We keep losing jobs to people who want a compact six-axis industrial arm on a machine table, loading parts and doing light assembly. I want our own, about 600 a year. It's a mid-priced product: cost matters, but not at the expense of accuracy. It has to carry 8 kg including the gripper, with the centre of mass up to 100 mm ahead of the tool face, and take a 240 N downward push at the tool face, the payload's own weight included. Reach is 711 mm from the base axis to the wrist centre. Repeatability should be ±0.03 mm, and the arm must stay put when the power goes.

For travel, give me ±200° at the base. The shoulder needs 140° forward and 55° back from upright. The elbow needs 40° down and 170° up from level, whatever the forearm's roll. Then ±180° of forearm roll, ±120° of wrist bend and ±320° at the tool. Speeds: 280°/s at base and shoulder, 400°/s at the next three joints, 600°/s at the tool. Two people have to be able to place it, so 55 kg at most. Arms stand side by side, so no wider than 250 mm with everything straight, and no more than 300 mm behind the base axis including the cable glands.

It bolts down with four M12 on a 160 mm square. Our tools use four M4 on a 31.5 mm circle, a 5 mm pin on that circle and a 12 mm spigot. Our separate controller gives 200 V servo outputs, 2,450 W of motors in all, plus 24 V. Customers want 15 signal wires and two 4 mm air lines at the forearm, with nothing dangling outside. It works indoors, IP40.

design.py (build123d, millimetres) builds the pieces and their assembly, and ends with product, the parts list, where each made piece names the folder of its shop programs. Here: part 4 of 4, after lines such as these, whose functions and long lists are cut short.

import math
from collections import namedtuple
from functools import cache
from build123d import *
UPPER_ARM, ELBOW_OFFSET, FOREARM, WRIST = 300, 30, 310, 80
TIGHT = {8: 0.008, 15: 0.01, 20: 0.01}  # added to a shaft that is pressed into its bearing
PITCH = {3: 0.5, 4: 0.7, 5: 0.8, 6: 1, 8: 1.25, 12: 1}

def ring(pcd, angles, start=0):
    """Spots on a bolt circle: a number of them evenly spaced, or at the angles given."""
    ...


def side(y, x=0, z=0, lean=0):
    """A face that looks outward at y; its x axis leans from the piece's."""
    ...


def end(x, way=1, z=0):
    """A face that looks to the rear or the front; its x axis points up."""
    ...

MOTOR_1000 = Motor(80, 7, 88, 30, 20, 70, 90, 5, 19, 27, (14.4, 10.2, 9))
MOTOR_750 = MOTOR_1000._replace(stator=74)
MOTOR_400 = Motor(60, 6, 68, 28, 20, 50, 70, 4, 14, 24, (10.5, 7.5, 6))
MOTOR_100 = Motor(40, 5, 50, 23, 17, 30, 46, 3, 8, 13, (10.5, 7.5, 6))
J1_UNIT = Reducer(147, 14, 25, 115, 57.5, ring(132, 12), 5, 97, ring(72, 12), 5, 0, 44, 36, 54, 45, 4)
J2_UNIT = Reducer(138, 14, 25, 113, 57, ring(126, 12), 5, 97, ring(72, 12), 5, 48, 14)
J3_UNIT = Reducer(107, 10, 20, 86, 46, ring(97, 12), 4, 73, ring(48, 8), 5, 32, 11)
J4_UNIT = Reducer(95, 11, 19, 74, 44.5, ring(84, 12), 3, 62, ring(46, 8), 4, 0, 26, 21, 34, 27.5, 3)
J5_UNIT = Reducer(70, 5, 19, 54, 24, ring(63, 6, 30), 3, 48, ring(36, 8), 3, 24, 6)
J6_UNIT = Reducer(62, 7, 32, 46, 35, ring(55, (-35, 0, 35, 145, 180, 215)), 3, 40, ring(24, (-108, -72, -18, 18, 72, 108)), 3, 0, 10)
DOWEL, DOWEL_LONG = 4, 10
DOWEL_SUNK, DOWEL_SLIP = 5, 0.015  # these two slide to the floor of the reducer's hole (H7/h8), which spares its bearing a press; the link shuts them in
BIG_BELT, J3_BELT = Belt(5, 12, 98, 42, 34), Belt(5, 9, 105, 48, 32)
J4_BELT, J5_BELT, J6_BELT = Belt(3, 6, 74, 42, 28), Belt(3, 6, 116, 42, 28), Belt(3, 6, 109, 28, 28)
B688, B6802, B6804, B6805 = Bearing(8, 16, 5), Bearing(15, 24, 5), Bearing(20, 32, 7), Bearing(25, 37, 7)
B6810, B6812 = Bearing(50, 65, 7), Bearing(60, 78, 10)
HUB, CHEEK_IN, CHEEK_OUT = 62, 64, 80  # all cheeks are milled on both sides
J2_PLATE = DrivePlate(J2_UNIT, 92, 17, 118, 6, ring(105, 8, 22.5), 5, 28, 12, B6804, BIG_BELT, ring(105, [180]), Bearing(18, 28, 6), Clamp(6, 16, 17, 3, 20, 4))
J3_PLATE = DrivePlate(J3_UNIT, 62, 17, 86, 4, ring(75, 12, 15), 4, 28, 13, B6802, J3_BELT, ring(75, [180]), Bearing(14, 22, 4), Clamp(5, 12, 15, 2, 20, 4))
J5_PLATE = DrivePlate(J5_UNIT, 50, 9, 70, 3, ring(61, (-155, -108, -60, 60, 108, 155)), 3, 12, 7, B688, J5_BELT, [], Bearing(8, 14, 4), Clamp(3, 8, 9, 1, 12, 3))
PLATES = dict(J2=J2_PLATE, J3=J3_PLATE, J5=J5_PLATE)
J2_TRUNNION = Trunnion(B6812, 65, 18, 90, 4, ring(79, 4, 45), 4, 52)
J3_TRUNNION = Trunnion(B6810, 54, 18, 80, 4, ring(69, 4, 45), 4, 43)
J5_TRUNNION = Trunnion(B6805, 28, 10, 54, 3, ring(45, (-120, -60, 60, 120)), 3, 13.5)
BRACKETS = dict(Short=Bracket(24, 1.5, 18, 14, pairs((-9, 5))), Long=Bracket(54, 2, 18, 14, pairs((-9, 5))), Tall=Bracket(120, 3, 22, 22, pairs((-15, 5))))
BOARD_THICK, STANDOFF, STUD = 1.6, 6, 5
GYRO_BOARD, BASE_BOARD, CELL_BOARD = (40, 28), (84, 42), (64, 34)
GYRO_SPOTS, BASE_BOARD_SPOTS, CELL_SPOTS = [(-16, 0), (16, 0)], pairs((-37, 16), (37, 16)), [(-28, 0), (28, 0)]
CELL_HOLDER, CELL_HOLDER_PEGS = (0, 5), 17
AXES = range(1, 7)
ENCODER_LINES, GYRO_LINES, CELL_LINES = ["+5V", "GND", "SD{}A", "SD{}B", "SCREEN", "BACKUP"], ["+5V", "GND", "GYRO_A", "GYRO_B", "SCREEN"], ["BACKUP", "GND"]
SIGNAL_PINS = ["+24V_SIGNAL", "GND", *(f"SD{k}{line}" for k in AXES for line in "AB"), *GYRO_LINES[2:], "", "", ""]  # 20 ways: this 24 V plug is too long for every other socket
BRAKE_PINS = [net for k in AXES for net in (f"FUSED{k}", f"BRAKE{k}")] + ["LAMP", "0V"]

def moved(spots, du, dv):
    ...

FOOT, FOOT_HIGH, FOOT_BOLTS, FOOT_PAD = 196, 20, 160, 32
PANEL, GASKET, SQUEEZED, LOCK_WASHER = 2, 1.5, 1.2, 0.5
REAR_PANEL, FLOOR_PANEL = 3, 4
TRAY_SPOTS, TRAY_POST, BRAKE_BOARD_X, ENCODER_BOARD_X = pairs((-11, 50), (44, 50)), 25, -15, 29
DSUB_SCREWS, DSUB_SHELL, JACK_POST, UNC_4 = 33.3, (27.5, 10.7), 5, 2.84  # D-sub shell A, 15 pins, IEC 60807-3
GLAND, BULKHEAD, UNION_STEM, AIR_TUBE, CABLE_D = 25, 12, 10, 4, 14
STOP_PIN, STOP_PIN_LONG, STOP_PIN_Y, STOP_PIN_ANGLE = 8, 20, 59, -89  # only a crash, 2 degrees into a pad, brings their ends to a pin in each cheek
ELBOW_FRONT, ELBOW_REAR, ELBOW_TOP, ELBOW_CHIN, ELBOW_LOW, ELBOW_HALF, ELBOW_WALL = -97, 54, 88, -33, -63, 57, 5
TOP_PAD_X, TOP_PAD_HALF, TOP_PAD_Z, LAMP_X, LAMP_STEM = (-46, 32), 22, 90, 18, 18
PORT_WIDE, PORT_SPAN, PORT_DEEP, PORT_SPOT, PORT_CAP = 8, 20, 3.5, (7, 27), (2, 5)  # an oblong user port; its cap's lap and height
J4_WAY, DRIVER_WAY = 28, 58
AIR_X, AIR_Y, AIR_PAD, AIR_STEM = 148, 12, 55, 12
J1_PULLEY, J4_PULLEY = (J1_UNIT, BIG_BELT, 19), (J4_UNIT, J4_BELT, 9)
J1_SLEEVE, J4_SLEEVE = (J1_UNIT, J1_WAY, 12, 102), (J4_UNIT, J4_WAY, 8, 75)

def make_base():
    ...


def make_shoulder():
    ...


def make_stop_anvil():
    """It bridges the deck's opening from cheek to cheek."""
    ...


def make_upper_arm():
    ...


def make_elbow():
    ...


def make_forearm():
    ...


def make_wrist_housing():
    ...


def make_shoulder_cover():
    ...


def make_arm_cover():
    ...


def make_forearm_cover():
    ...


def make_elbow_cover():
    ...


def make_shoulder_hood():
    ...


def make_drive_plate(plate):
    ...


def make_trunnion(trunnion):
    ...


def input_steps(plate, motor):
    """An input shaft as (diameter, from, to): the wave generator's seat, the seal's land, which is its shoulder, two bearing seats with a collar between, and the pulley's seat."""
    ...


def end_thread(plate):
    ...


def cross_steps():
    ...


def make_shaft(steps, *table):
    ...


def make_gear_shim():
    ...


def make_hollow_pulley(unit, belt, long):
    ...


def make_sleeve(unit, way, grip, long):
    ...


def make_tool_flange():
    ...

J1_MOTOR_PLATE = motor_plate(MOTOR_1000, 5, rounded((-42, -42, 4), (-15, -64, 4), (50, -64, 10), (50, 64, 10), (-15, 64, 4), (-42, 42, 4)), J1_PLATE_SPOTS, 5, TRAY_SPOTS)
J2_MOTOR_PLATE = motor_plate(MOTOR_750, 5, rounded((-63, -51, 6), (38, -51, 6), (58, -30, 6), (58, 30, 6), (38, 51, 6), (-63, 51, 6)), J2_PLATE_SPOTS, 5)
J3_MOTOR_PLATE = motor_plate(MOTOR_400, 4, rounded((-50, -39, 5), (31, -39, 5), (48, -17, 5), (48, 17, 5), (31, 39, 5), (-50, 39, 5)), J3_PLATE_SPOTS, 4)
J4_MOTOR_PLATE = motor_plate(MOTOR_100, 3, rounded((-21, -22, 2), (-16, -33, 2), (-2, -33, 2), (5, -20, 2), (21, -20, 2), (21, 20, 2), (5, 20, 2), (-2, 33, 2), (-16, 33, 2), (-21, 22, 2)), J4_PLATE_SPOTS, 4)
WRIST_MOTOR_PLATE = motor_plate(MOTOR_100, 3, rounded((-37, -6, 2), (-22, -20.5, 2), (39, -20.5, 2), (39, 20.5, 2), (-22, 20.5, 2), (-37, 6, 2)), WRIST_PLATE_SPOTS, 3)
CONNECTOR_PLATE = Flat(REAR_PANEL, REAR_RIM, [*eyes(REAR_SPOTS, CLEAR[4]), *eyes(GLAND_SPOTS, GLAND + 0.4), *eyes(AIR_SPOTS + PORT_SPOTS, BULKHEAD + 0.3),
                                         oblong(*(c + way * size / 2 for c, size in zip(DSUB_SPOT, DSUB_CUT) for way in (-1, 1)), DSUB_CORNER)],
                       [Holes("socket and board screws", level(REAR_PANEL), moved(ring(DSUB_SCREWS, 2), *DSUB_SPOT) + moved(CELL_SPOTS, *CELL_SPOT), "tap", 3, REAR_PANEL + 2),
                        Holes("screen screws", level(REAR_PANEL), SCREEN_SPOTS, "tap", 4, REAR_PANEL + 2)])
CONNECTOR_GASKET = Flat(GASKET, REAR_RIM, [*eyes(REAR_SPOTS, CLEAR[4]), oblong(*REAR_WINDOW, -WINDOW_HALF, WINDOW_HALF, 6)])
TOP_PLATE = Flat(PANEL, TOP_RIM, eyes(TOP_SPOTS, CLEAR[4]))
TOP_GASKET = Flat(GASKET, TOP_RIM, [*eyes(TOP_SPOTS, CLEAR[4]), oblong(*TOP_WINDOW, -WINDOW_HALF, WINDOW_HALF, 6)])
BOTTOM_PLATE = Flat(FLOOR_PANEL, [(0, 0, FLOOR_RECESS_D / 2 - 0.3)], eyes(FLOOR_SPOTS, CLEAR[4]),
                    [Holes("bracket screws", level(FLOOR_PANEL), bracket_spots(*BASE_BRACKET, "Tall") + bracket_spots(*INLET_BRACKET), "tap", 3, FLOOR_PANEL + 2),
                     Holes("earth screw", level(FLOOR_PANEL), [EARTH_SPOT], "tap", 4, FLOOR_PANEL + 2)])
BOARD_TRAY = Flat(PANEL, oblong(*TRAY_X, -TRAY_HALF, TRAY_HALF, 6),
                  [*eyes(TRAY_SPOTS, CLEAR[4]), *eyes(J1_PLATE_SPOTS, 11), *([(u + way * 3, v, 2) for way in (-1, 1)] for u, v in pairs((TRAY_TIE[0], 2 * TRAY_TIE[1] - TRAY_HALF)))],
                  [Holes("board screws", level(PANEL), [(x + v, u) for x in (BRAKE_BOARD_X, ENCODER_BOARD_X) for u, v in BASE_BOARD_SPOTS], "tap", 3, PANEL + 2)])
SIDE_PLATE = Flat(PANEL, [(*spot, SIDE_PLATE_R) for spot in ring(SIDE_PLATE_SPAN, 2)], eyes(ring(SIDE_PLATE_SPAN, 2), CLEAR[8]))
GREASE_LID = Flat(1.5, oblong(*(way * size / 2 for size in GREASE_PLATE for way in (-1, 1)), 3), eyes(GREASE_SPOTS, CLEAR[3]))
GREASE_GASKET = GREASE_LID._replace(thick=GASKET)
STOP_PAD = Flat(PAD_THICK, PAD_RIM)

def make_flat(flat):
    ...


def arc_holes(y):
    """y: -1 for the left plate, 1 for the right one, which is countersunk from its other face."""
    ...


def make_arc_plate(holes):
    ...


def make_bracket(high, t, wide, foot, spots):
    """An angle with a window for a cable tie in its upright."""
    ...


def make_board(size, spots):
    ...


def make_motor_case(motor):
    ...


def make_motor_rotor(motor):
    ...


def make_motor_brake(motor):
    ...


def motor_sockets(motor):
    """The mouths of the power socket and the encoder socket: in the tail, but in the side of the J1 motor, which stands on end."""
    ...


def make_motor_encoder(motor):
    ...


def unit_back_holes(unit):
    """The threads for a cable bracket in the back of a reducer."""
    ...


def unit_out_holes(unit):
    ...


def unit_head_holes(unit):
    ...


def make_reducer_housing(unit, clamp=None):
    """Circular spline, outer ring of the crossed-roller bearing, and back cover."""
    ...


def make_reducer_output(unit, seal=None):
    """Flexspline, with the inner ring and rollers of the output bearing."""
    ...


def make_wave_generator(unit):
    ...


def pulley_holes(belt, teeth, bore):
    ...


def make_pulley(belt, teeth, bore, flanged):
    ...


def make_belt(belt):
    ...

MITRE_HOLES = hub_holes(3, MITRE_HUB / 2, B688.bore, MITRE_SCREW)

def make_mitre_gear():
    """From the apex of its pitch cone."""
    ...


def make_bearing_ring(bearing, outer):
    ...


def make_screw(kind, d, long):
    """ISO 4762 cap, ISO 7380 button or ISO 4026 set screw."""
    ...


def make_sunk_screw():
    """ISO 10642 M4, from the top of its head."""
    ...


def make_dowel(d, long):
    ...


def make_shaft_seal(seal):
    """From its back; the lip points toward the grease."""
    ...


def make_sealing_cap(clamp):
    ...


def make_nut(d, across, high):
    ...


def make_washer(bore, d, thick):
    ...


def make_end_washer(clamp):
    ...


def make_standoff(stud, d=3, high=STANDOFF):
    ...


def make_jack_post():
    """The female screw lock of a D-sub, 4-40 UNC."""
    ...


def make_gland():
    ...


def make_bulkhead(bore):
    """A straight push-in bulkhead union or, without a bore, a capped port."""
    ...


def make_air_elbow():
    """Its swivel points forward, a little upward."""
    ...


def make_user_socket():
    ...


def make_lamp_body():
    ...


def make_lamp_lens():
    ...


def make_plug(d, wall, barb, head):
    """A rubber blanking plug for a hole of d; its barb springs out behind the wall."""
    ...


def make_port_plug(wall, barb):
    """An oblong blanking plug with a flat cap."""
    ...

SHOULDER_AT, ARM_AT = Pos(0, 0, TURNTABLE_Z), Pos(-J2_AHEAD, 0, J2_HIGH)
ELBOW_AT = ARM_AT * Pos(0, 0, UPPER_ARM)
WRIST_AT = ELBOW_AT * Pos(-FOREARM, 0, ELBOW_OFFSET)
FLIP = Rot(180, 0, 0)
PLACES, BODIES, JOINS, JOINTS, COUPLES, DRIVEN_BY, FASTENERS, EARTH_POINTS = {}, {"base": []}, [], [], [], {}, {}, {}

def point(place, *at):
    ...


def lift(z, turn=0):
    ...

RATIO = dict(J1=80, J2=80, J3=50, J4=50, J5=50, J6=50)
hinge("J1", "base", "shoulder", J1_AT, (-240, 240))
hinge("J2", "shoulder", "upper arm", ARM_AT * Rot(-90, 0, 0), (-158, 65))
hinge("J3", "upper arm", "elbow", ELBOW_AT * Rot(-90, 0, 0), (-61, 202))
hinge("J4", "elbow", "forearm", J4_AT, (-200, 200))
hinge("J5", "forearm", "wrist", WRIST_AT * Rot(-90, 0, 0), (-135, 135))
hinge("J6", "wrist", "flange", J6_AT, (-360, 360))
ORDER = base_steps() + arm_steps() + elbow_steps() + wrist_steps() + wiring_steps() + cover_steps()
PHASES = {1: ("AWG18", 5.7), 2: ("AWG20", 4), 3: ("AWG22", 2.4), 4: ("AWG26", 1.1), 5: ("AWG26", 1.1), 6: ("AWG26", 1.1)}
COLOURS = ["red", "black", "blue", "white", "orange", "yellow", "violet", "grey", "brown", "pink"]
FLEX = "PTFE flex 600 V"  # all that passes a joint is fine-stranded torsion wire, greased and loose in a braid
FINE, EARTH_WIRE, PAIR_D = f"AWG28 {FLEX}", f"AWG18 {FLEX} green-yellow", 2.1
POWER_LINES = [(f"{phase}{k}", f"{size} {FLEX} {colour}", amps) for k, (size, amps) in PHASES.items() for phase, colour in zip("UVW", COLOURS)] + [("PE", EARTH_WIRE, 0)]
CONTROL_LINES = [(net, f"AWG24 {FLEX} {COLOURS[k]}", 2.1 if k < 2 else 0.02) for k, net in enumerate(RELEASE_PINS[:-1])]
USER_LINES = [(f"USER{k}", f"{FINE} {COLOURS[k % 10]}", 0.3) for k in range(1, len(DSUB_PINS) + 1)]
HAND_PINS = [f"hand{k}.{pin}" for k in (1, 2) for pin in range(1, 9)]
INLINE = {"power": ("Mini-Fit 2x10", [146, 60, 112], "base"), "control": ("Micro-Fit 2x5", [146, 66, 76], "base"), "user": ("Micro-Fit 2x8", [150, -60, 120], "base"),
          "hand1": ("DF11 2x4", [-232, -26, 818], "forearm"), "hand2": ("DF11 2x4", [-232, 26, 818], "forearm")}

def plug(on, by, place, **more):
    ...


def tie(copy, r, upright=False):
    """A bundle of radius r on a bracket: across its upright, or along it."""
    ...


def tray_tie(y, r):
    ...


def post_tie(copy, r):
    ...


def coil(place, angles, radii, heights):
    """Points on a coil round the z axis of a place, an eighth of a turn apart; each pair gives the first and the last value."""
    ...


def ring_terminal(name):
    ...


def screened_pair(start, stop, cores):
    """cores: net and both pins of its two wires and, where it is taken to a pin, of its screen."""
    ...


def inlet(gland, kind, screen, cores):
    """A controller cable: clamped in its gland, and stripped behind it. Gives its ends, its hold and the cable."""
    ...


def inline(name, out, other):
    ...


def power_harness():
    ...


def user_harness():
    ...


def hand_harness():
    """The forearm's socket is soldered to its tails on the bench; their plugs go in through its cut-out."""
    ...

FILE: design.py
def arm_harness():
    ends = {name: inline(name, -1, other) for name, other in zip(INLINE, ("Power", "Power", "User", "Hand", "Hand"))}
    ends |= {"encoders1": {"board": "Encoder board-1", "ref": "J1", "keyed": "by a marker sleeve"}, "encoders2": {"board": "Encoder board-1", "ref": "J2", "keyed": "by a marker sleeve"},
             "gyros": {"board": "Encoder board-1", "ref": "J5"}, "brakes": {"board": "Brake board-1", "ref": "J1"}, "release": {"board": "Brake board-1", "ref": "J2"},
             "star": {"by": "splice", "at": [70, 2, 34], "along": [0, 0, -1]}, "lamp": plug("Lamp body-1", "JST PH 2", PLACES["Lamp body-1"] * lift(-LAMP_STEM) * FLIP),
             **{f"earth{k}": ring_terminal(f"earth{k}") for k in AXES[:5]}}
    wires = [[net, f"control.{pin}", f"release.{pin}", wire, amps] for pin, (net, wire, amps) in enumerate(CONTROL_LINES, 1)]
    wires += [["PE", "star.1", pin, EARTH_WIRE] for pin in (f"power.{len(POWER_LINES)}", *(f"earth{k}.1" for k in AXES[:5]))]
    wires += [[net, f"brakes.{BRAKE_PINS.index(net) + 1}", f"lamp.{k}", f"{FINE} {COLOURS[k - 1]}", 0.02] for k, net in enumerate(BRAKE_PINS[-2:], 1)]
    wires += [[net, f"user.{k}", pin, wire, amps] for k, (pin, (net, wire, amps)) in enumerate(zip(HAND_PINS, USER_LINES), 1)]
    cables = []

    def sensor(socket, before, name, nets, amps):
        """Its supply on single wires, and its data on a screened pair."""
        lines = [(net, before + pin, pin) for pin, net in enumerate(nets, 1)]
        wires.extend([net, f"{socket}.{a}", f"{name}.{b}", f"{FINE} {COLOURS[b - 1]}", amps * (b < 3)] for net, a, b in lines[:2] + lines[5:])
        cables.append(screened_pair(socket, name, lines[2:5]))

    for k in AXES:
        drive, size = DRIVEN_BY[f"J{k}"], PHASES[k][0]
        for name, by, mouth in zip(("motor", "encoder"), ("Mini-Fit 2x3" if k < 3 else "Micro-Fit 2x3", "JST PH 6"), motor_sockets(drive["motor"])):
            ends[f"{name}{k}"] = plug(drive["unit"][3], by, drive["flange"] * mouth.location, keyed="by the length of its branch, and a marker sleeve")
        wires += [[net, f"power.{3 * k - 3 + pin}", f"motor{k}.{pin}", wire, amps] for pin, (net, wire, amps) in enumerate(POWER_LINES[3 * k - 3:3 * k], 1)]
        wires += [["PE", "star.1" if k == 1 else f"earth{min(k, 5)}.1", f"motor{k}.4", f"{size} {FLEX} green-yellow"]]
        wires += [[BRAKE_PINS[2 * k - 2 + n], f"brakes.{2 * k - 1 + n}", f"motor{k}.{5 + n}", f"{FINE} {COLOURS[5 + n]}", 0.4] for n in (0, 1)]
        sensor(f"encoders{1 + (k > 3)}", (k - 1) % 3 * len(ENCODER_LINES), f"encoder{k}", [line.format(k) for line in ENCODER_LINES], 0.09)
    for k in (1, 2):
        ends |= {f"gyro{k}": {"board": f"Gyro board-{k}", "ref": "J1"},
                 f"air_in{k}": plug(f"Air union-{k}", "fitting", PLACES[f"Air union-{k}"] * lift(-UNION_STEM) * FLIP),
                 f"air_out{k}": plug(f"Air elbow-{k}", "fitting", PLACES[f"Air elbow-{k}"] * lift(-AIR_STEM) * FLIP)}
        sensor("gyros", (k - 1) * len(GYRO_LINES), f"gyro{k}", GYRO_LINES, 0.03)
        cables.append({"kind": "PU hose 4x2.5", "d": AIR_TUBE, "from": f"air_in{k}", "to": f"air_out{k}"})
    holds = {"base": tie("Long cable bracket-1", 7.5), "tray_left": tray_tie(-1, 4.5), "tray_right": tray_tie(1, 3.5),
             "J1_in": tie("Tall cable bracket-1", 7.5), "J1_out": tie("Short cable bracket-3", 7.5, upright=True),
             "J2_in": tie("Short cable bracket-4", 7), "J2_out": tie("Short cable bracket-1", 7),
             "J3_in": tie("Short cable bracket-5", 6), "J3_out": tie("Short cable bracket-2", 6),
             "J4_out": tie("Long cable bracket-2", 5.5),
             "shoulder": {"at": [-8, 96, 328], "along": [-0.5, 0, 0.87]}, "arm": {"at": [-99, 72, 612], "along": [0, 0.7, 0.7]}}
    j1 = [[-44, 35, 105], [-64, 10, 68], [-46, -20, 34], [-8, -32, 38], [8, -24, 84], [2, -6, 140]]
    j2 = coil(ARM_AT * side(CHEEK_OUT).location, (110, 380), (46, 30), (17, 17))
    j4 = coil(ELBOW_AT * end(ELBOW_REAR, z=ELBOW_OFFSET).location, (155, -115), (24, 30), (24, -14))
    trunk = ["base", 115, [28, 21, 87], "J1_in", 520, *j1, [0, 0, 175], [0, 0, 255], [0, 25, 292], "J1_out", 44, "shoulder", 100, "J2_in",
             400, *j2, [-100, 70, 462], [-100, 40, 472], "J2_out", 130, [-102, 40, 572], "arm", 67, [-93, 93, 640], "J3_in",
             244, [-98, 97, 745], [-102, 80, 772], [-104, 45, 776], [-100, 12, 778], "J3_out", 420, *j4, [-90, 14, 800], [-120, 0, 802], "J4_out"]
    braided = [trunk, ["power", 138, [108, 46, 96], [85, 14, 60], "base"], ["control", 172, [105, 58, 96], [84, 60, 150], [82, 58, 184], "tray_right"],
               ["user", 146, [110, -48, 98], [85, -14, 60], "base"],
               *([name, 200, [80, y * 54, 180], [82, y * 46, 130], [88, y * 20, 76], "base"] for name, y in (("tray_left", -1), ("tray_right", 1)))]
    runs = [*({"via": via, "cover": "braid"} for via in braided),
            ["air_in1", 210, [170, -62, 36], [112, -50, 58], [85, -14, 54], "base"], ["air_in2", 210, [170, -47, 32], [112, -44, 48], [85, -12, 52], "base"],
            ["base", 112, [38, 14, 50], [56, 22, 36], [86, 10, 32], "motor1"], ["base", 135, [34, -12, 52], [50, -34, 40], [82, -14, 32], "encoder1"], ["base", 28, [67, 1, 49], "star"], ["star", 45, [62, 6, 13], "earth1"],
            ["tray_left", 92, [140, -50, 212], [160, -30, 223], "encoders1"], ["tray_left", 108, [146, -54, 210], [172, -26, 223], "encoders2"], ["tray_left", 110, [156, -56, 208], [184, -36, 222], "gyros"],
            ["tray_right", 105, [132, 44, 212], [146, 6, 224], "brakes"], ["tray_right", 78, [134, 50, 210], [147, 32, 220], "release"],
            ["shoulder", 70, [0, 85, 358], "motor2"], ["shoulder", 70, [-22, 75, 345], "encoder2"], ["shoulder", 130, [-15, 100, 400], "gyro1"], ["shoulder", 95, [-50, 90, 350], "earth2"],
            ["arm", 75, [-75, 80, 618], "motor3"], ["arm", 55, [-86, 72, 612], "encoder3"], ["arm", 134, [-74, 100, 660], "gyro2"], ["arm", 68, [-114, 88, 638], "earth3"],
            ["J3_out", 95, [-40, 0, 772], [-22, 10, 758], "motor4"], ["J3_out", 100, [-42, -8, 776], [-24, -6, 760], "encoder4"], ["J3_out", 100, [-52, -14, 796], [-74, -12, 826], "lamp"],
            ["J3_out", 66, [-44, 12, 786], "earth4"],
            ["J4_out", 120, [-246, 15, 803], [-244, 46, 800], [-262, 60, 791], "motor5"], ["J4_out", 130, [-244, 15, 799], [-240, 48, 798], [-262, 56, 777], "encoder5"],
            ["J4_out", 115, [-246, -20, 806], [-244, -46, 812], [-262, -60, 815], "motor6"], ["J4_out", 120, [-244, -20, 810], [-242, -46, 824], [-262, -56, 830], "encoder6"],
            ["J4_out", 100, [-243, 14, 801], [-246, 48, 797], [-247, 52, 778], "earth5"], ["J4_out", 50, [-242, -14, 800], "hand1"], ["J4_out", 50, [-242, 14, 802], "hand2"],
            ["J4_out", 69, "air_out1"], ["J4_out", 69, "air_out2"]]
    return {"name": "Arm", "after": "Air elbow-2", "ends": ends, "holds": holds, "runs": runs, "wires": wires, "cables": cables}


def signal_harness():
    """Its pairs stay twisted and screened up to the board's plug, which lies under the top plate."""
    lines = [(net, f"AWG24 PTFE {COLOURS[k % 10]}" if k < 2 or net == "SCREEN" else COLOURS[2 + k % 2], 0.15 * (k < 2)) for k, net in enumerate(SIGNAL_PINS) if net]
    ends, holds, cable = inlet("Gland-2", "16x0.08 screened twisted-pair cable with drain wire, its supply pair AWG24", "signal screen", lines)
    data = [screened_pair("inlet", "board", [(net, net, SIGNAL_PINS.index(net) + 1) for net in SIGNAL_PINS[k:k + 2]]) for k in range(2, len(lines) - 1, 2)]
    wires = [[net, f"inlet.{net}", f"board.{SIGNAL_PINS.index(net) + 1}", wire, amps] for net, wire, amps in lines[:2] + lines[-1:]]
    return {"name": "Signal", "after": "@bottom plate", "holds": holds | {"tray": post_tie("Tray post-3", 5)}, "cables": [cable, *data],
            "ends": ends | {"board": {"board": "Encoder board-1", "ref": "J3", "fitted_in_place": True}},
            "runs": [["controller", 28, "gland", 31, "inlet", 65, [198, 40, 54], [206, 28, 40], "screen"], {"via": ["inlet", 140, [197, 34, 78], [201, 21, 112], [205, 42, 150], "tray", 92, [207, 50, 204], [197, 34, 224], "board"], "cover": "braid"}],
            "wires": wires + [["SCREEN", "inlet.SCREEN", "screen.1", lines[-1][1]]]}


def backup_harness():
    return {"name": "Backup", "after": "@bottom plate", "ends": {"cell": {"board": "Battery board-1", "ref": "J1"}, "board": {"board": "Encoder board-1", "ref": "J4"}},
            "holds": {"tray": post_tie("Tray post-4", 2)},
            "runs": [{"via": ["cell", 112, [198, -32, 104], [206, -52, 150], "tray", 88, [204, -46, 202], [197, -20, 217], "board"], "cover": "twisted"}],
            "wires": [[net, f"cell.{k}", f"board.{k}", f"AWG26 {COLOURS[k - 1]}"] for k, net in enumerate(CELL_LINES, 1)]}


# ================================================================ parts list
WHITE = "#e4e4e6"


def made(name, material, finish):
    return {name: {"folder": name.lower().replace(" ", "_"), "material": material, "finish": finish}}


def bought(name, sold_as, material, finish, grams, threads=(), **more):
    return {name: {"bought": sold_as, "material": material, "finish": finish, "grams": grams, **({"threads": list(threads)} if threads else {}), **more}}


def tapped(table):
    return [{"male": False, "d": h.d, "pitch": PITCH[h.d], "from": point(h.face.location, *s), "to": point(h.face.location, *s, -h.depth)} for h in table for s in h.spots]


def thread(male, d, pitch, start, stop):
    return [{"male": male, "d": d, "pitch": pitch, "from": [0, 0, start], "to": [0, 0, stop]}]

def parts_list():
    pieces = {}
    for material, finish, names in (
            ("aluminium A356", f"{WHITE} paint", ("Base", "Shoulder", "Upper arm", "Elbow", "Forearm")),
            ("aluminium 6061-T6", f"{WHITE} paint", ("Wrist housing", "Stop anvil")),
            ("ABS", f"{WHITE} plastic", ("Shoulder hood", "Shoulder cover", "Arm cover", "Elbow cover", "Forearm cover")),
            ("aluminium 6061-T6", "aluminium", ("J2 drive plate", "J3 drive plate", "J5 drive plate", "J2 trunnion", "J3 trunnion", "J5 trunnion", "J1 hollow pulley", "J4 hollow pulley")),
            ("steel C45", "bright steel", ("J2 input shaft", "J3 input shaft", "J5 input shaft", "Cross shaft", "Gear shim")),
            ("stainless steel 303", "stainless steel", ("Tool flange",)),
            ("acetal (POM)", "white plastic", ("J1 sleeve", "J4 sleeve")),
            ("mild steel S235", "zinc steel", ("J1 motor plate", "J2 motor plate", "J3 motor plate", "J4 motor plate", "Wrist motor plate", "Bottom plate", "Tall cable bracket")),
            ("structural steel S355", "zinc steel", ("Arc plate", "Right arc plate")),
            ("steel DC01", "zinc steel", ("Side plate", "Board tray", "Grease lid", "Short cable bracket", "Long cable bracket")),
            ("steel DC01", f"{WHITE} paint", ("Connector plate", "Top plate")),
            ("rubber NBR", "black rubber", ("Connector gasket", "Top gasket", "Grease gasket")),
            ("rubber NBR", "dark grey rubber", ("Stop pad",)),
            ("FR4", "green plastic", ("Encoder board", "Brake board", "Battery board", "Gyro board"))):
        for name in names:
            pieces |= made(name, material, finish)
    for watts, motor, torque, grams in ((1000, MOTOR_1000, 3.18, (2050, 750, 700, 120)), (750, MOTOR_750, 2.39, (1650, 630, 700, 120)),
                                        (400, MOTOR_400, 1.27, (900, 330, 400, 80)), (100, MOTOR_100, 0.32, (310, 90, 190, 40))):
        sold_as = f"AC servo motor 200 V {watts} W, {torque} N m at 3000 rpm, 6000 rpm at most, with 24 V spring brake and 17-bit absolute encoder, flatted shaft {motor.shaft} x {motor.reach} to order"
        for part, material, finish, g in zip(("stator", "rotor", "brake", "encoder"), ("aluminium", "steel", "steel", "PBT"), ("black paint", "bright steel", "grey steel", "black plastic"), grams):
            pieces |= bought(f"Motor {watts} W {part}", sold_as, material, finish, g)
    for axis, unit, kind, grams in (("J1", J1_UNIT, "hollow unit 32, 118 N m, bore 36", (3060, 900, 400)), ("J2", J2_UNIT, "high-torque unit 32, 153 N m", (2200, 800, 300)),
                                    ("J3", J3_UNIT, "high-torque unit 25, 51 N m", (1000, 360, 140)), ("J4", J4_UNIT, "hollow unit 20, 25 N m, bore 21", (938, 276, 120)),
                                    ("J5", J5_UNIT, "flat unit 20, 17 N m", (300, 150, 70)), ("J6", J6_UNIT, "unit 17 with input shaft, 11 N m", (320, 130, 70))):
        sold_as = f"strain wave reducer {RATIO[axis]} to 1 with crossed roller bearing and lip seals, {kind}"
        for part, finish, table, g in zip(("reducer housing", "flexspline", "wave generator"), ("grey steel", "bright steel", "bright steel"), (unit_back_holes, unit_out_holes, unit_head_holes), grams):
            pieces |= bought(f"{axis} {part}", sold_as, "alloy steel", finish, g, tapped(table(unit)))
    for name, belt, teeth, bore, kind, grams in (("Pulley", BIG_BELT, 34, 19, "flanged", 75), ("Pulley", BIG_BELT, 42, 19, "plain", 118), ("Pulley", J3_BELT, 32, 14, "flanged", 56), ("Pulley", J3_BELT, 48, 14, "plain", 130),
                                                 ("Pulley", J5_BELT, 28, 8, "flanged", 12), ("Pulley", J5_BELT, 42, 8, "plain", 26), ("Plain pulley", J6_BELT, 28, 8, "plain", 10)):
        pieces |= bought(f"{name} {belt.pitch}M {teeth}", f"{kind} timing pulley HTD {belt.pitch}M without hub, {teeth} teeth, {belt.width} mm belt, bore {bore}", "aluminium 6061", "aluminium", grams, tapped(pulley_holes(belt, teeth, bore)))
    for plate, grams in zip(PLATES.values(), (5, 2.5, 1)):
        seal, clamp = plate.seal, plate.clamp
        pieces |= bought(f"Shaft seal {seal.bore}", f"rotary shaft seal {seal.bore} x {seal.od} x {seal.width}, type A, NBR", "rubber NBR", "black rubber", grams)
        pieces |= bought(f"Sealing cap {clamp.cap}", f"sealing cap {clamp.cap} x {clamp.cap_thick} for a bore, NBR", "rubber NBR", "black rubber", grams)
        pieces |= bought(f"End washer M{clamp.screw}", f"heavy washer DIN 7349 M{clamp.screw}", "steel", "zinc steel", round(0.0053 * clamp.washer ** 2 * clamp.thick, 1))
    for belt, grams in ((BIG_BELT, 22), (J3_BELT, 18), (J4_BELT, 3), (J5_BELT, 5), (J6_BELT, 4)):
        long = belt.pitch * belt.teeth
        pieces |= bought(f"Belt {long}", f"timing belt round-tooth {belt.pitch} mm, {belt.width} wide, endless, {long} long, {belt.teeth} teeth", "rubber", "black rubber", grams, flexible=True)
    for which, share in (("inner", 0.3), ("outer", 0.7)):
        for size, b, grams in ((688, B688, 4), (6802, B6802, 7), (6804, B6804, 18), (6805, B6805, 22), (6810, B6810, 52), (6812, B6812, 105)):
            kind = "2RS C3" if b.bore in TIGHT else "2RS"
            pieces |= bought(f"Bearing {size} {which} ring", f"thin section ball bearing {size}-{kind}, {b.bore} x {b.od} x {b.width}", "bearing steel", "bright steel", round(share * grams))
    for row in (("Mitre gear", "mitre gear module 1, 20 teeth, bore 8, hardened", "steel", "blackened steel", 14, tapped(MITRE_HOLES)),
                *((name, f"hexagon standoff M3 x 6, male and female, stud {stud}", "brass", "nickel", 1.2, thread(True, 3, 0.5, 0, -stud) + thread(False, 3, 0.5, STANDOFF, 1))
                  for name, stud in (("Standoff", STUD), ("Panel standoff", REAR_PANEL))),
                ("Tray post", f"hexagon standoff M4 x {TRAY_POST}, male and female, stud {STUD}", "steel", "zinc steel", 8, thread(True, 4, 0.7, 0, -STUD) + thread(False, 4, 0.7, TRAY_POST, TRAY_POST - 10)),
                ("Jack post", "D-sub female screw lock 4-40 UNC, stud M3 x 6", "brass", "nickel", 1, thread(True, 3, 0.5, 0, -6) + thread(False, UNC_4, 0.635, JACK_POST, JACK_POST - 4)),
                ("Slip dowel", f"dowel pin ISO 2338 {DOWEL} x {DOWEL_LONG}, tolerance h8", "steel", "bright steel", 1),
                ("Stop pin", f"hardened dowel pin ISO 8734 {STOP_PIN} x {STOP_PIN_LONG}", "bearing steel", "bright steel", 8),
                ("Gland", "cable gland M25 x 1.5, long cap", "PA6", "black plastic", 30, thread(True, GLAND, 1.5, 0, -9)),
                ("Gland nut", "lock nut M25 x 1.5 for cable gland", "PA6", "black plastic", 3, thread(False, GLAND, 1.5, 0, 6)),
                ("Air union", "push-in bulkhead union for 4 mm tube, M12 x 1", "brass", "dark grey plastic", 18, thread(True, BULKHEAD, 1, 0, -10)),
                ("Capped port", "panel blanking cap M12 x 1", "PA6", "dark grey plastic", 5, thread(True, BULKHEAD, 1, 0, -10)),  # Ethernet and force sensor ports
                ("Bulkhead nut", "panel nut M12 x 1", "brass", "nickel", 3, thread(False, BULKHEAD, 1, 0, 4)),
                ("Air elbow", "push-in swivel bulkhead elbow for 4 mm tube, M8", "brass", "nickel", 10, thread(True, 8, 1.25, 0, -AIR_STEM)),
                ("User socket", "D-sub 15 panel socket with solder cups", "steel", "nickel", 9),
                ("Lamp body", "pilot lamp LED 24 V amber with 2-pin socket, M12 x 1", "PBT", "light grey plastic", 5, thread(True, 12, 1, 0, -LAMP_STEM)),
                ("Lamp lens", "pilot lamp LED 24 V amber with 2-pin socket, M12 x 1", "PC", "#e8501e plastic", 1),
                ("Earth lock washer", "serrated lock washer DIN 6798 A 4.3", "spring steel", "zinc steel", 0.2),
                ("Fork plug", "barbed rubber blanking plug 58", "rubber", "light grey rubber", 18),
                ("Port plug", f"oblong barbed rubber blanking plug {PORT_WIDE} x {PORT_WIDE + PORT_SPAN}", "rubber", "black rubber", 3.5)):
        pieces |= bought(*row)
    return pieces | {"Dowel": {"bought": f"ISO2338 {DOWEL}x{DOWEL_LONG}"}, "Earth screw": {"bought": "ISO4762 M4x6"}} | FASTENERS


def copies(piece, shape):
    return [place * shape for name, place in PLACES.items() if name.rpartition("-")[0] == piece]


if __name__ == "__main__":
    assembly = Compound(children=[
        *copies("Base", make_base()),  # Base
        *copies("Shoulder", make_shoulder()),  # Shoulder
        *copies("Upper arm", make_upper_arm()),  # Upper arm
        *copies("Elbow", make_elbow()),  # Elbow
        *copies("Forearm", make_forearm()),  # Forearm
        *copies("Wrist housing", make_wrist_housing()),  # Wrist housing
        *copies("Tool flange", make_tool_flange()),  # Tool flange
        *copies("Shoulder hood", make_shoulder_hood()),  # Shoulder hood
        *copies("Shoulder cover", make_shoulder_cover()),  # Shoulder cover
        *copies("Arm cover", make_arm_cover()),  # Arm cover
        *copies("Elbow cover", make_elbow_cover()),  # Elbow cover
        *copies("Forearm cover", make_forearm_cover()),  # Forearm cover
        *copies("Stop anvil", make_stop_anvil()),  # Stop anvil
        *copies("Stop pad", make_flat(STOP_PAD)),  # Stop pad
        *copies("Arc plate", make_arc_plate(arc_holes(-1))),  # Arc plate
        *copies("Right arc plate", make_arc_plate(arc_holes(1))),  # Right arc plate
        *copies("J2 drive plate", make_drive_plate(J2_PLATE)),  # J2 drive plate
        *copies("J2 trunnion", make_trunnion(J2_TRUNNION)),  # J2 trunnion
        *copies("J2 input shaft", make_shaft(input_steps(J2_PLATE, MOTOR_750), end_thread(J2_PLATE))),  # J2 input shaft
        *copies("J3 drive plate", make_drive_plate(J3_PLATE)),  # J3 drive plate
        *copies("J3 trunnion", make_trunnion(J3_TRUNNION)),  # J3 trunnion
        *copies("J3 input shaft", make_shaft(input_steps(J3_PLATE, MOTOR_400), end_thread(J3_PLATE))),  # J3 input shaft
        *copies("J5 drive plate", make_drive_plate(J5_PLATE)),  # J5 drive plate
        *copies("J5 trunnion", make_trunnion(J5_TRUNNION)),  # J5 trunnion
        *copies("J5 input shaft", make_shaft(input_steps(J5_PLATE, MOTOR_100), end_thread(J5_PLATE))),  # J5 input shaft
        *copies("Cross shaft", make_shaft(cross_steps())),  # Cross shaft
        *copies("Gear shim", make_gear_shim()),  # Gear shim
        *copies("J1 hollow pulley", make_hollow_pulley(*J1_PULLEY)),  # J1 hollow pulley
        *copies("J1 sleeve", make_sleeve(*J1_SLEEVE)),  # J1 sleeve
        *copies("J4 hollow pulley", make_hollow_pulley(*J4_PULLEY)),  # J4 hollow pulley
        *copies("J4 sleeve", make_sleeve(*J4_SLEEVE)),  # J4 sleeve
        *copies("J1 motor plate", make_flat(J1_MOTOR_PLATE)),  # J1 motor plate
        *copies("J2 motor plate", make_flat(J2_MOTOR_PLATE)),  # J2 motor plate
        *copies("J3 motor plate", make_flat(J3_MOTOR_PLATE)),  # J3 motor plate
        *copies("J4 motor plate", make_flat(J4_MOTOR_PLATE)),  # J4 motor plate
        *copies("Wrist motor plate", make_flat(WRIST_MOTOR_PLATE)),  # Wrist motor plate
        *copies("Connector plate", make_flat(CONNECTOR_PLATE)),  # Connector plate
        *copies("Connector gasket", make_flat(CONNECTOR_GASKET)),  # Connector gasket
        *copies("Top plate", make_flat(TOP_PLATE)),  # Top plate
        *copies("Top gasket", make_flat(TOP_GASKET)),  # Top gasket
        *copies("Bottom plate", make_flat(BOTTOM_PLATE)),  # Bottom plate
        *copies("Board tray", make_flat(BOARD_TRAY)),  # Board tray
        *copies("Side plate", make_flat(SIDE_PLATE)),  # Side plate
        *copies("Grease lid", make_flat(GREASE_LID)),  # Grease lid
        *copies("Grease gasket", make_flat(GREASE_GASKET)),  # Grease gasket
        *copies("Short cable bracket", make_bracket(*BRACKETS["Short"])),  # Short cable bracket
        *copies("Long cable bracket", make_bracket(*BRACKETS["Long"])),  # Long cable bracket
        *copies("Tall cable bracket", make_bracket(*BRACKETS["Tall"])),  # Tall cable bracket
        *copies("Encoder board", make_board(BASE_BOARD, BASE_BOARD_SPOTS)),  # Encoder board
        *copies("Brake board", make_board(BASE_BOARD, BASE_BOARD_SPOTS)),  # Brake board
        *copies("Battery board", make_board(CELL_BOARD, CELL_SPOTS + moved(ring(CELL_HOLDER_PEGS, 2), *CELL_HOLDER))),  # Battery board
        *copies("Gyro board", make_board(GYRO_BOARD, GYRO_SPOTS)),  # Gyro board
        *copies("Motor 1000 W stator", make_motor_case(MOTOR_1000)),  # Motor 1000 W stator
        *copies("Motor 1000 W rotor", make_motor_rotor(MOTOR_1000)),  # Motor 1000 W rotor
        *copies("Motor 1000 W brake", make_motor_brake(MOTOR_1000)),  # Motor 1000 W brake
        *copies("Motor 1000 W encoder", make_motor_encoder(MOTOR_1000)),  # Motor 1000 W encoder
        *copies("Motor 750 W stator", make_motor_case(MOTOR_750)),  # Motor 750 W stator
        *copies("Motor 750 W rotor", make_motor_rotor(MOTOR_750)),  # Motor 750 W rotor
        *copies("Motor 750 W brake", make_motor_brake(MOTOR_750)),  # Motor 750 W brake
        *copies("Motor 750 W encoder", make_motor_encoder(MOTOR_750)),  # Motor 750 W encoder
        *copies("Motor 400 W stator", make_motor_case(MOTOR_400)),  # Motor 400 W stator
        *copies("Motor 400 W rotor", make_motor_rotor(MOTOR_400)),  # Motor 400 W rotor
        *copies("Motor 400 W brake", make_motor_brake(MOTOR_400)),  # Motor 400 W brake
        *copies("Motor 400 W encoder", make_motor_encoder(MOTOR_400)),  # Motor 400 W encoder
        *copies("Motor 100 W stator", make_motor_case(MOTOR_100)),  # Motor 100 W stator
        *copies("Motor 100 W rotor", make_motor_rotor(MOTOR_100)),  # Motor 100 W rotor
        *copies("Motor 100 W brake", make_motor_brake(MOTOR_100)),  # Motor 100 W brake
        *copies("Motor 100 W encoder", make_motor_encoder(MOTOR_100)),  # Motor 100 W encoder
        *copies("J1 reducer housing", make_reducer_housing(J1_UNIT)),  # J1 reducer housing
        *copies("J1 flexspline", make_reducer_output(J1_UNIT)),  # J1 flexspline
        *copies("J1 wave generator", make_wave_generator(J1_UNIT)),  # J1 wave generator
        *copies("J2 reducer housing", make_reducer_housing(J2_UNIT, J2_PLATE.clamp)),  # J2 reducer housing
        *copies("J2 flexspline", make_reducer_output(J2_UNIT, J2_PLATE.seal)),  # J2 flexspline
        *copies("J2 wave generator", make_wave_generator(J2_UNIT)),  # J2 wave generator
        *copies("J3 reducer housing", make_reducer_housing(J3_UNIT, J3_PLATE.clamp)),  # J3 reducer housing
        *copies("J3 flexspline", make_reducer_output(J3_UNIT, J3_PLATE.seal)),  # J3 flexspline
        *copies("J3 wave generator", make_wave_generator(J3_UNIT)),  # J3 wave generator
        *copies("J4 reducer housing", make_reducer_housing(J4_UNIT)),  # J4 reducer housing
        *copies("J4 flexspline", make_reducer_output(J4_UNIT)),  # J4 flexspline
        *copies("J4 wave generator", make_wave_generator(J4_UNIT)),  # J4 wave generator
        *copies("J5 reducer housing", make_reducer_housing(J5_UNIT, J5_PLATE.clamp)),  # J5 reducer housing
        *copies("J5 flexspline", make_reducer_output(J5_UNIT, J5_PLATE.seal)),  # J5 flexspline
        *copies("J5 wave generator", make_wave_generator(J5_UNIT)),  # J5 wave generator
        *copies("J6 reducer housing", make_reducer_housing(J6_UNIT)),  # J6 reducer housing
        *copies("J6 flexspline", make_reducer_output(J6_UNIT)),  # J6 flexspline
        *copies("J6 wave generator", make_wave_generator(J6_UNIT)),  # J6 wave generator
        *copies("Pulley 5M 34", make_pulley(BIG_BELT, 34, 19, flanged=True)),  # Pulley 5M 34
        *copies("Pulley 5M 42", make_pulley(BIG_BELT, 42, 19, flanged=False)),  # Pulley 5M 42
        *copies("Pulley 5M 32", make_pulley(J3_BELT, 32, 14, flanged=True)),  # Pulley 5M 32
        *copies("Pulley 5M 48", make_pulley(J3_BELT, 48, 14, flanged=False)),  # Pulley 5M 48
        *copies("Pulley 3M 28", make_pulley(J5_BELT, 28, 8, flanged=True)),  # Pulley 3M 28
        *copies("Pulley 3M 42", make_pulley(J5_BELT, 42, 8, flanged=False)),  # Pulley 3M 42
        *copies("Plain pulley 3M 28", make_pulley(J6_BELT, 28, 8, flanged=False)),  # Plain pulley 3M 28
        *copies("Belt 490", make_belt(BIG_BELT)),  # Belt 490
        *copies("Belt 525", make_belt(J3_BELT)),  # Belt 525
        *copies("Belt 222", make_belt(J4_BELT)),  # Belt 222
        *copies("Belt 348", make_belt(J5_BELT)),  # Belt 348
        *copies("Belt 327", make_belt(J6_BELT)),  # Belt 327
        *copies("Bearing 688 inner ring", make_bearing_ring(B688, outer=False)),  # Bearing 688 inner ring
        *copies("Bearing 688 outer ring", make_bearing_ring(B688, outer=True)),  # Bearing 688 outer ring
        *copies("Bearing 6802 inner ring", make_bearing_ring(B6802, outer=False)),  # Bearing 6802 inner ring
        *copies("Bearing 6802 outer ring", make_bearing_ring(B6802, outer=True)),  # Bearing 6802 outer ring
        *copies("Bearing 6804 inner ring", make_bearing_ring(B6804, outer=False)),  # Bearing 6804 inner ring
        *copies("Bearing 6804 outer ring", make_bearing_ring(B6804, outer=True)),  # Bearing 6804 outer ring
        *copies("Bearing 6805 inner ring", make_bearing_ring(B6805, outer=False)),  # Bearing 6805 inner ring
        *copies("Bearing 6805 outer ring", make_bearing_ring(B6805, outer=True)),  # Bearing 6805 outer ring
        *copies("Bearing 6810 inner ring", make_bearing_ring(B6810, outer=False)),  # Bearing 6810 inner ring
        *copies("Bearing 6810 outer ring", make_bearing_ring(B6810, outer=True)),  # Bearing 6810 outer ring
        *copies("Bearing 6812 inner ring", make_bearing_ring(B6812, outer=False)),  # Bearing 6812 inner ring
        *copies("Bearing 6812 outer ring", make_bearing_ring(B6812, outer=True)),  # Bearing 6812 outer ring
        *copies("Mitre gear", make_mitre_gear()),  # Mitre gear
        *copies("Shaft seal 18", make_shaft_seal(J2_PLATE.seal)),  # Shaft seal 18
        *copies("Shaft seal 14", make_shaft_seal(J3_PLATE.seal)),  # Shaft seal 14
        *copies("Shaft seal 8", make_shaft_seal(J5_PLATE.seal)),  # Shaft seal 8
        *copies("Sealing cap 20", make_sealing_cap(J2_PLATE.clamp)),  # Sealing cap 20
        *copies("Sealing cap 12", make_sealing_cap(J5_PLATE.clamp)),  # Sealing cap 12
        *copies("End washer M6", make_end_washer(J2_PLATE.clamp)),  # End washer M6
        *copies("End washer M5", make_end_washer(J3_PLATE.clamp)),  # End washer M5
        *copies("End washer M3", make_end_washer(J5_PLATE.clamp)),  # End washer M3
        *copies("Dowel", make_dowel(DOWEL, DOWEL_LONG)),  # Dowel
        *copies("Slip dowel", make_dowel(DOWEL - DOWEL_SLIP, DOWEL_LONG)),  # Slip dowel
        *copies("Stop pin", make_dowel(STOP_PIN, STOP_PIN_LONG)),  # Stop pin
        *copies("Gland", make_gland()),  # Gland
        *copies("Air elbow", make_air_elbow()),  # Air elbow
        *copies("User socket", make_user_socket()),  # User socket
        *copies("Lamp body", make_lamp_body()),  # Lamp body
        *copies("Lamp lens", make_lamp_lens()),  # Lamp lens
        *copies("Standoff", make_standoff(STUD)),  # Standoff
        *copies("Panel standoff", make_standoff(REAR_PANEL)),  # Panel standoff
        *copies("Tray post", make_standoff(STUD, 4, TRAY_POST)),  # Tray post
        *copies("Jack post", make_jack_post()),  # Jack post
        *copies("Earth lock washer", make_washer(4.3, 8, LOCK_WASHER)),  # Earth lock washer
        *copies("Earth screw", make_screw("Cap", 4, 6)),  # Earth screw
        *copies("Gland nut", make_nut(GLAND, 32, 6)),  # Gland nut
        *copies("Bulkhead nut", make_nut(BULKHEAD, 15, 4)),  # Bulkhead nut
        *copies("Air union", make_bulkhead(AIR_TUBE)),  # Air union
        *copies("Capped port", make_bulkhead(0)),  # Capped port
        *copies("Fork plug", make_plug(DRIVER_WAY, 8.5, 1.5, 1.5)),  # Fork plug
        *copies("Port plug", make_port_plug(2.8, 0.6)),  # Port plug
        *copies("Button screw M3x8", make_screw("Button", 3, 8)),  # Button screw M3x8
        *copies("Button screw M4x10", make_screw("Button", 4, 10)),  # Button screw M4x10
        *copies("Button screw M4x12", make_screw("Button", 4, 12)),  # Button screw M4x12
        *copies("Button screw M5x6", make_screw("Button", 5, 6)),  # Button screw M5x6
        *copies("Button screw M5x12", make_screw("Button", 5, 12)),  # Button screw M5x12
        *copies("Button screw M6x8", make_screw("Button", 6, 8)),  # Button screw M6x8
        *copies("Button screw M6x16", make_screw("Button", 6, 16)),  # Button screw M6x16
        *copies("Button screw M8x12", make_screw("Button", 8, 12)),  # Button screw M8x12
        *copies("Cap screw M3x6", make_screw("Cap", 3, 6)),  # Cap screw M3x6
        *copies("Cap screw M3x8", make_screw("Cap", 3, 8)),  # Cap screw M3x8
        *copies("Cap screw M3x12", make_screw("Cap", 3, 12)),  # Cap screw M3x12
        *copies("Cap screw M3x14", make_screw("Cap", 3, 14)),  # Cap screw M3x14
        *copies("Cap screw M3x20", make_screw("Cap", 3, 20)),  # Cap screw M3x20
        *copies("Cap screw M3x30", make_screw("Cap", 3, 30)),  # Cap screw M3x30
        *copies("Cap screw M4x10", make_screw("Cap", 4, 10)),  # Cap screw M4x10
        *copies("Cap screw M4x12", make_screw("Cap", 4, 12)),  # Cap screw M4x12
        *copies("Cap screw M4x14", make_screw("Cap", 4, 14)),  # Cap screw M4x14
        *copies("Cap screw M4x20", make_screw("Cap", 4, 20)),  # Cap screw M4x20
        *copies("Cap screw M4x25", make_screw("Cap", 4, 25)),  # Cap screw M4x25
        *copies("Cap screw M5x12", make_screw("Cap", 5, 12)),  # Cap screw M5x12
        *copies("Cap screw M5x16", make_screw("Cap", 5, 16)),  # Cap screw M5x16
        *copies("Cap screw M5x20", make_screw("Cap", 5, 20)),  # Cap screw M5x20
        *copies("Set screw M3x4", make_screw("Set", 3, 4)),  # Set screw M3x4
        *copies("Set screw M5x6", make_screw("Set", 5, 6)),  # Set screw M5x6
        *copies("Set screw M6x8", make_screw("Set", 6, 8)),  # Set screw M6x8
        *copies("Sunk screw M4x12", make_sunk_screw()),  # Sunk screw M4x12
    ])

    product = {
        "name": "Compact six-axis industrial arm, 8 kg, 711 mm",
        "yearly": 600,
        "pieces": parts_list(),
        "bodies": BODIES,
        "joins": JOINS,
        "joints": JOINTS,
        "couples": COUPLES,
        # Rated and peak torque: no more than the reducer's rating, nor than motor x ratio x 0.7.
        # With 8 kg as far out as the wrist is rated for (212 mm from J5), J3 holds 56 N m and the outstretched J2 124.
        # The J3 reducer bears a mean of 72 N m and 5600 rpm; at full speed it takes 3825 rpm, and at peak torque its belt pulls 93 of the 162 N that it bears.
        "drives": [{"joint": axis, "by": DRIVEN_BY[axis]["unit"][:2], "rated": rated, "peak": peak, "speed": speed, "brake": True, **({"with": "J5"} if axis == "J6" else {})}
                   for axis, rated, peak, speed in (("J1", 118, 304, 331), ("J2", 153, 395, 332), ("J3", 51, 127, 450), ("J4", 16.6, 50, 450), ("J5", 16.6, 39, 450), ("J6", 9.4, 23, 720))],
        "tools": [{"on": "Tool flange-1", "at": point(WRIST_AT, -WRIST, 0), "payload_kg": 8}],
        "order": ORDER,
        "harnesses": [arm_harness(), hand_harness(), power_harness(), user_harness(), signal_harness(), backup_harness()],
        "show": [{"move": {"J1": 50, "J2": -55, "J3": 5, "J5": -40}, "seconds": 1.2},
                 {"move": {"J2": -72, "J3": 8, "J5": -26, "J6": 90}, "seconds": 0.6},
                 {"move": {"J1": 0, "J2": 15, "J3": 20, "J4": 120, "J5": 70, "J6": -180}, "seconds": 1.3},
                 {"move": {"J1": -70, "J2": -35, "J3": 15, "J4": 0, "J5": -70, "J6": 200}, "seconds": 1.3},
                 {"move": {"J2": -62, "J3": 14, "J5": -42}, "seconds": 0.6},
                 {"move": {"J1": 0, "J2": 0, "J3": 0, "J5": 0, "J6": 0}, "seconds": 1.2}],
        "stands": False,
        "mounted": ["Base-1"],
        "spec": {"grams": 49000, "volts": 200, "watts": 2450, "ip": 40, "mates": [["Tool flange-1", "PCD 31.5"], ["Base-1", f"holes {FOOT_BOLTS}"]],
                 "loads": [{"on": "Tool flange-1", "newtons": 240, "way": [0, 0, -1], "at": point(WRIST_AT, -WRIST, 0)}]},  # the payload at three times its weight
    }
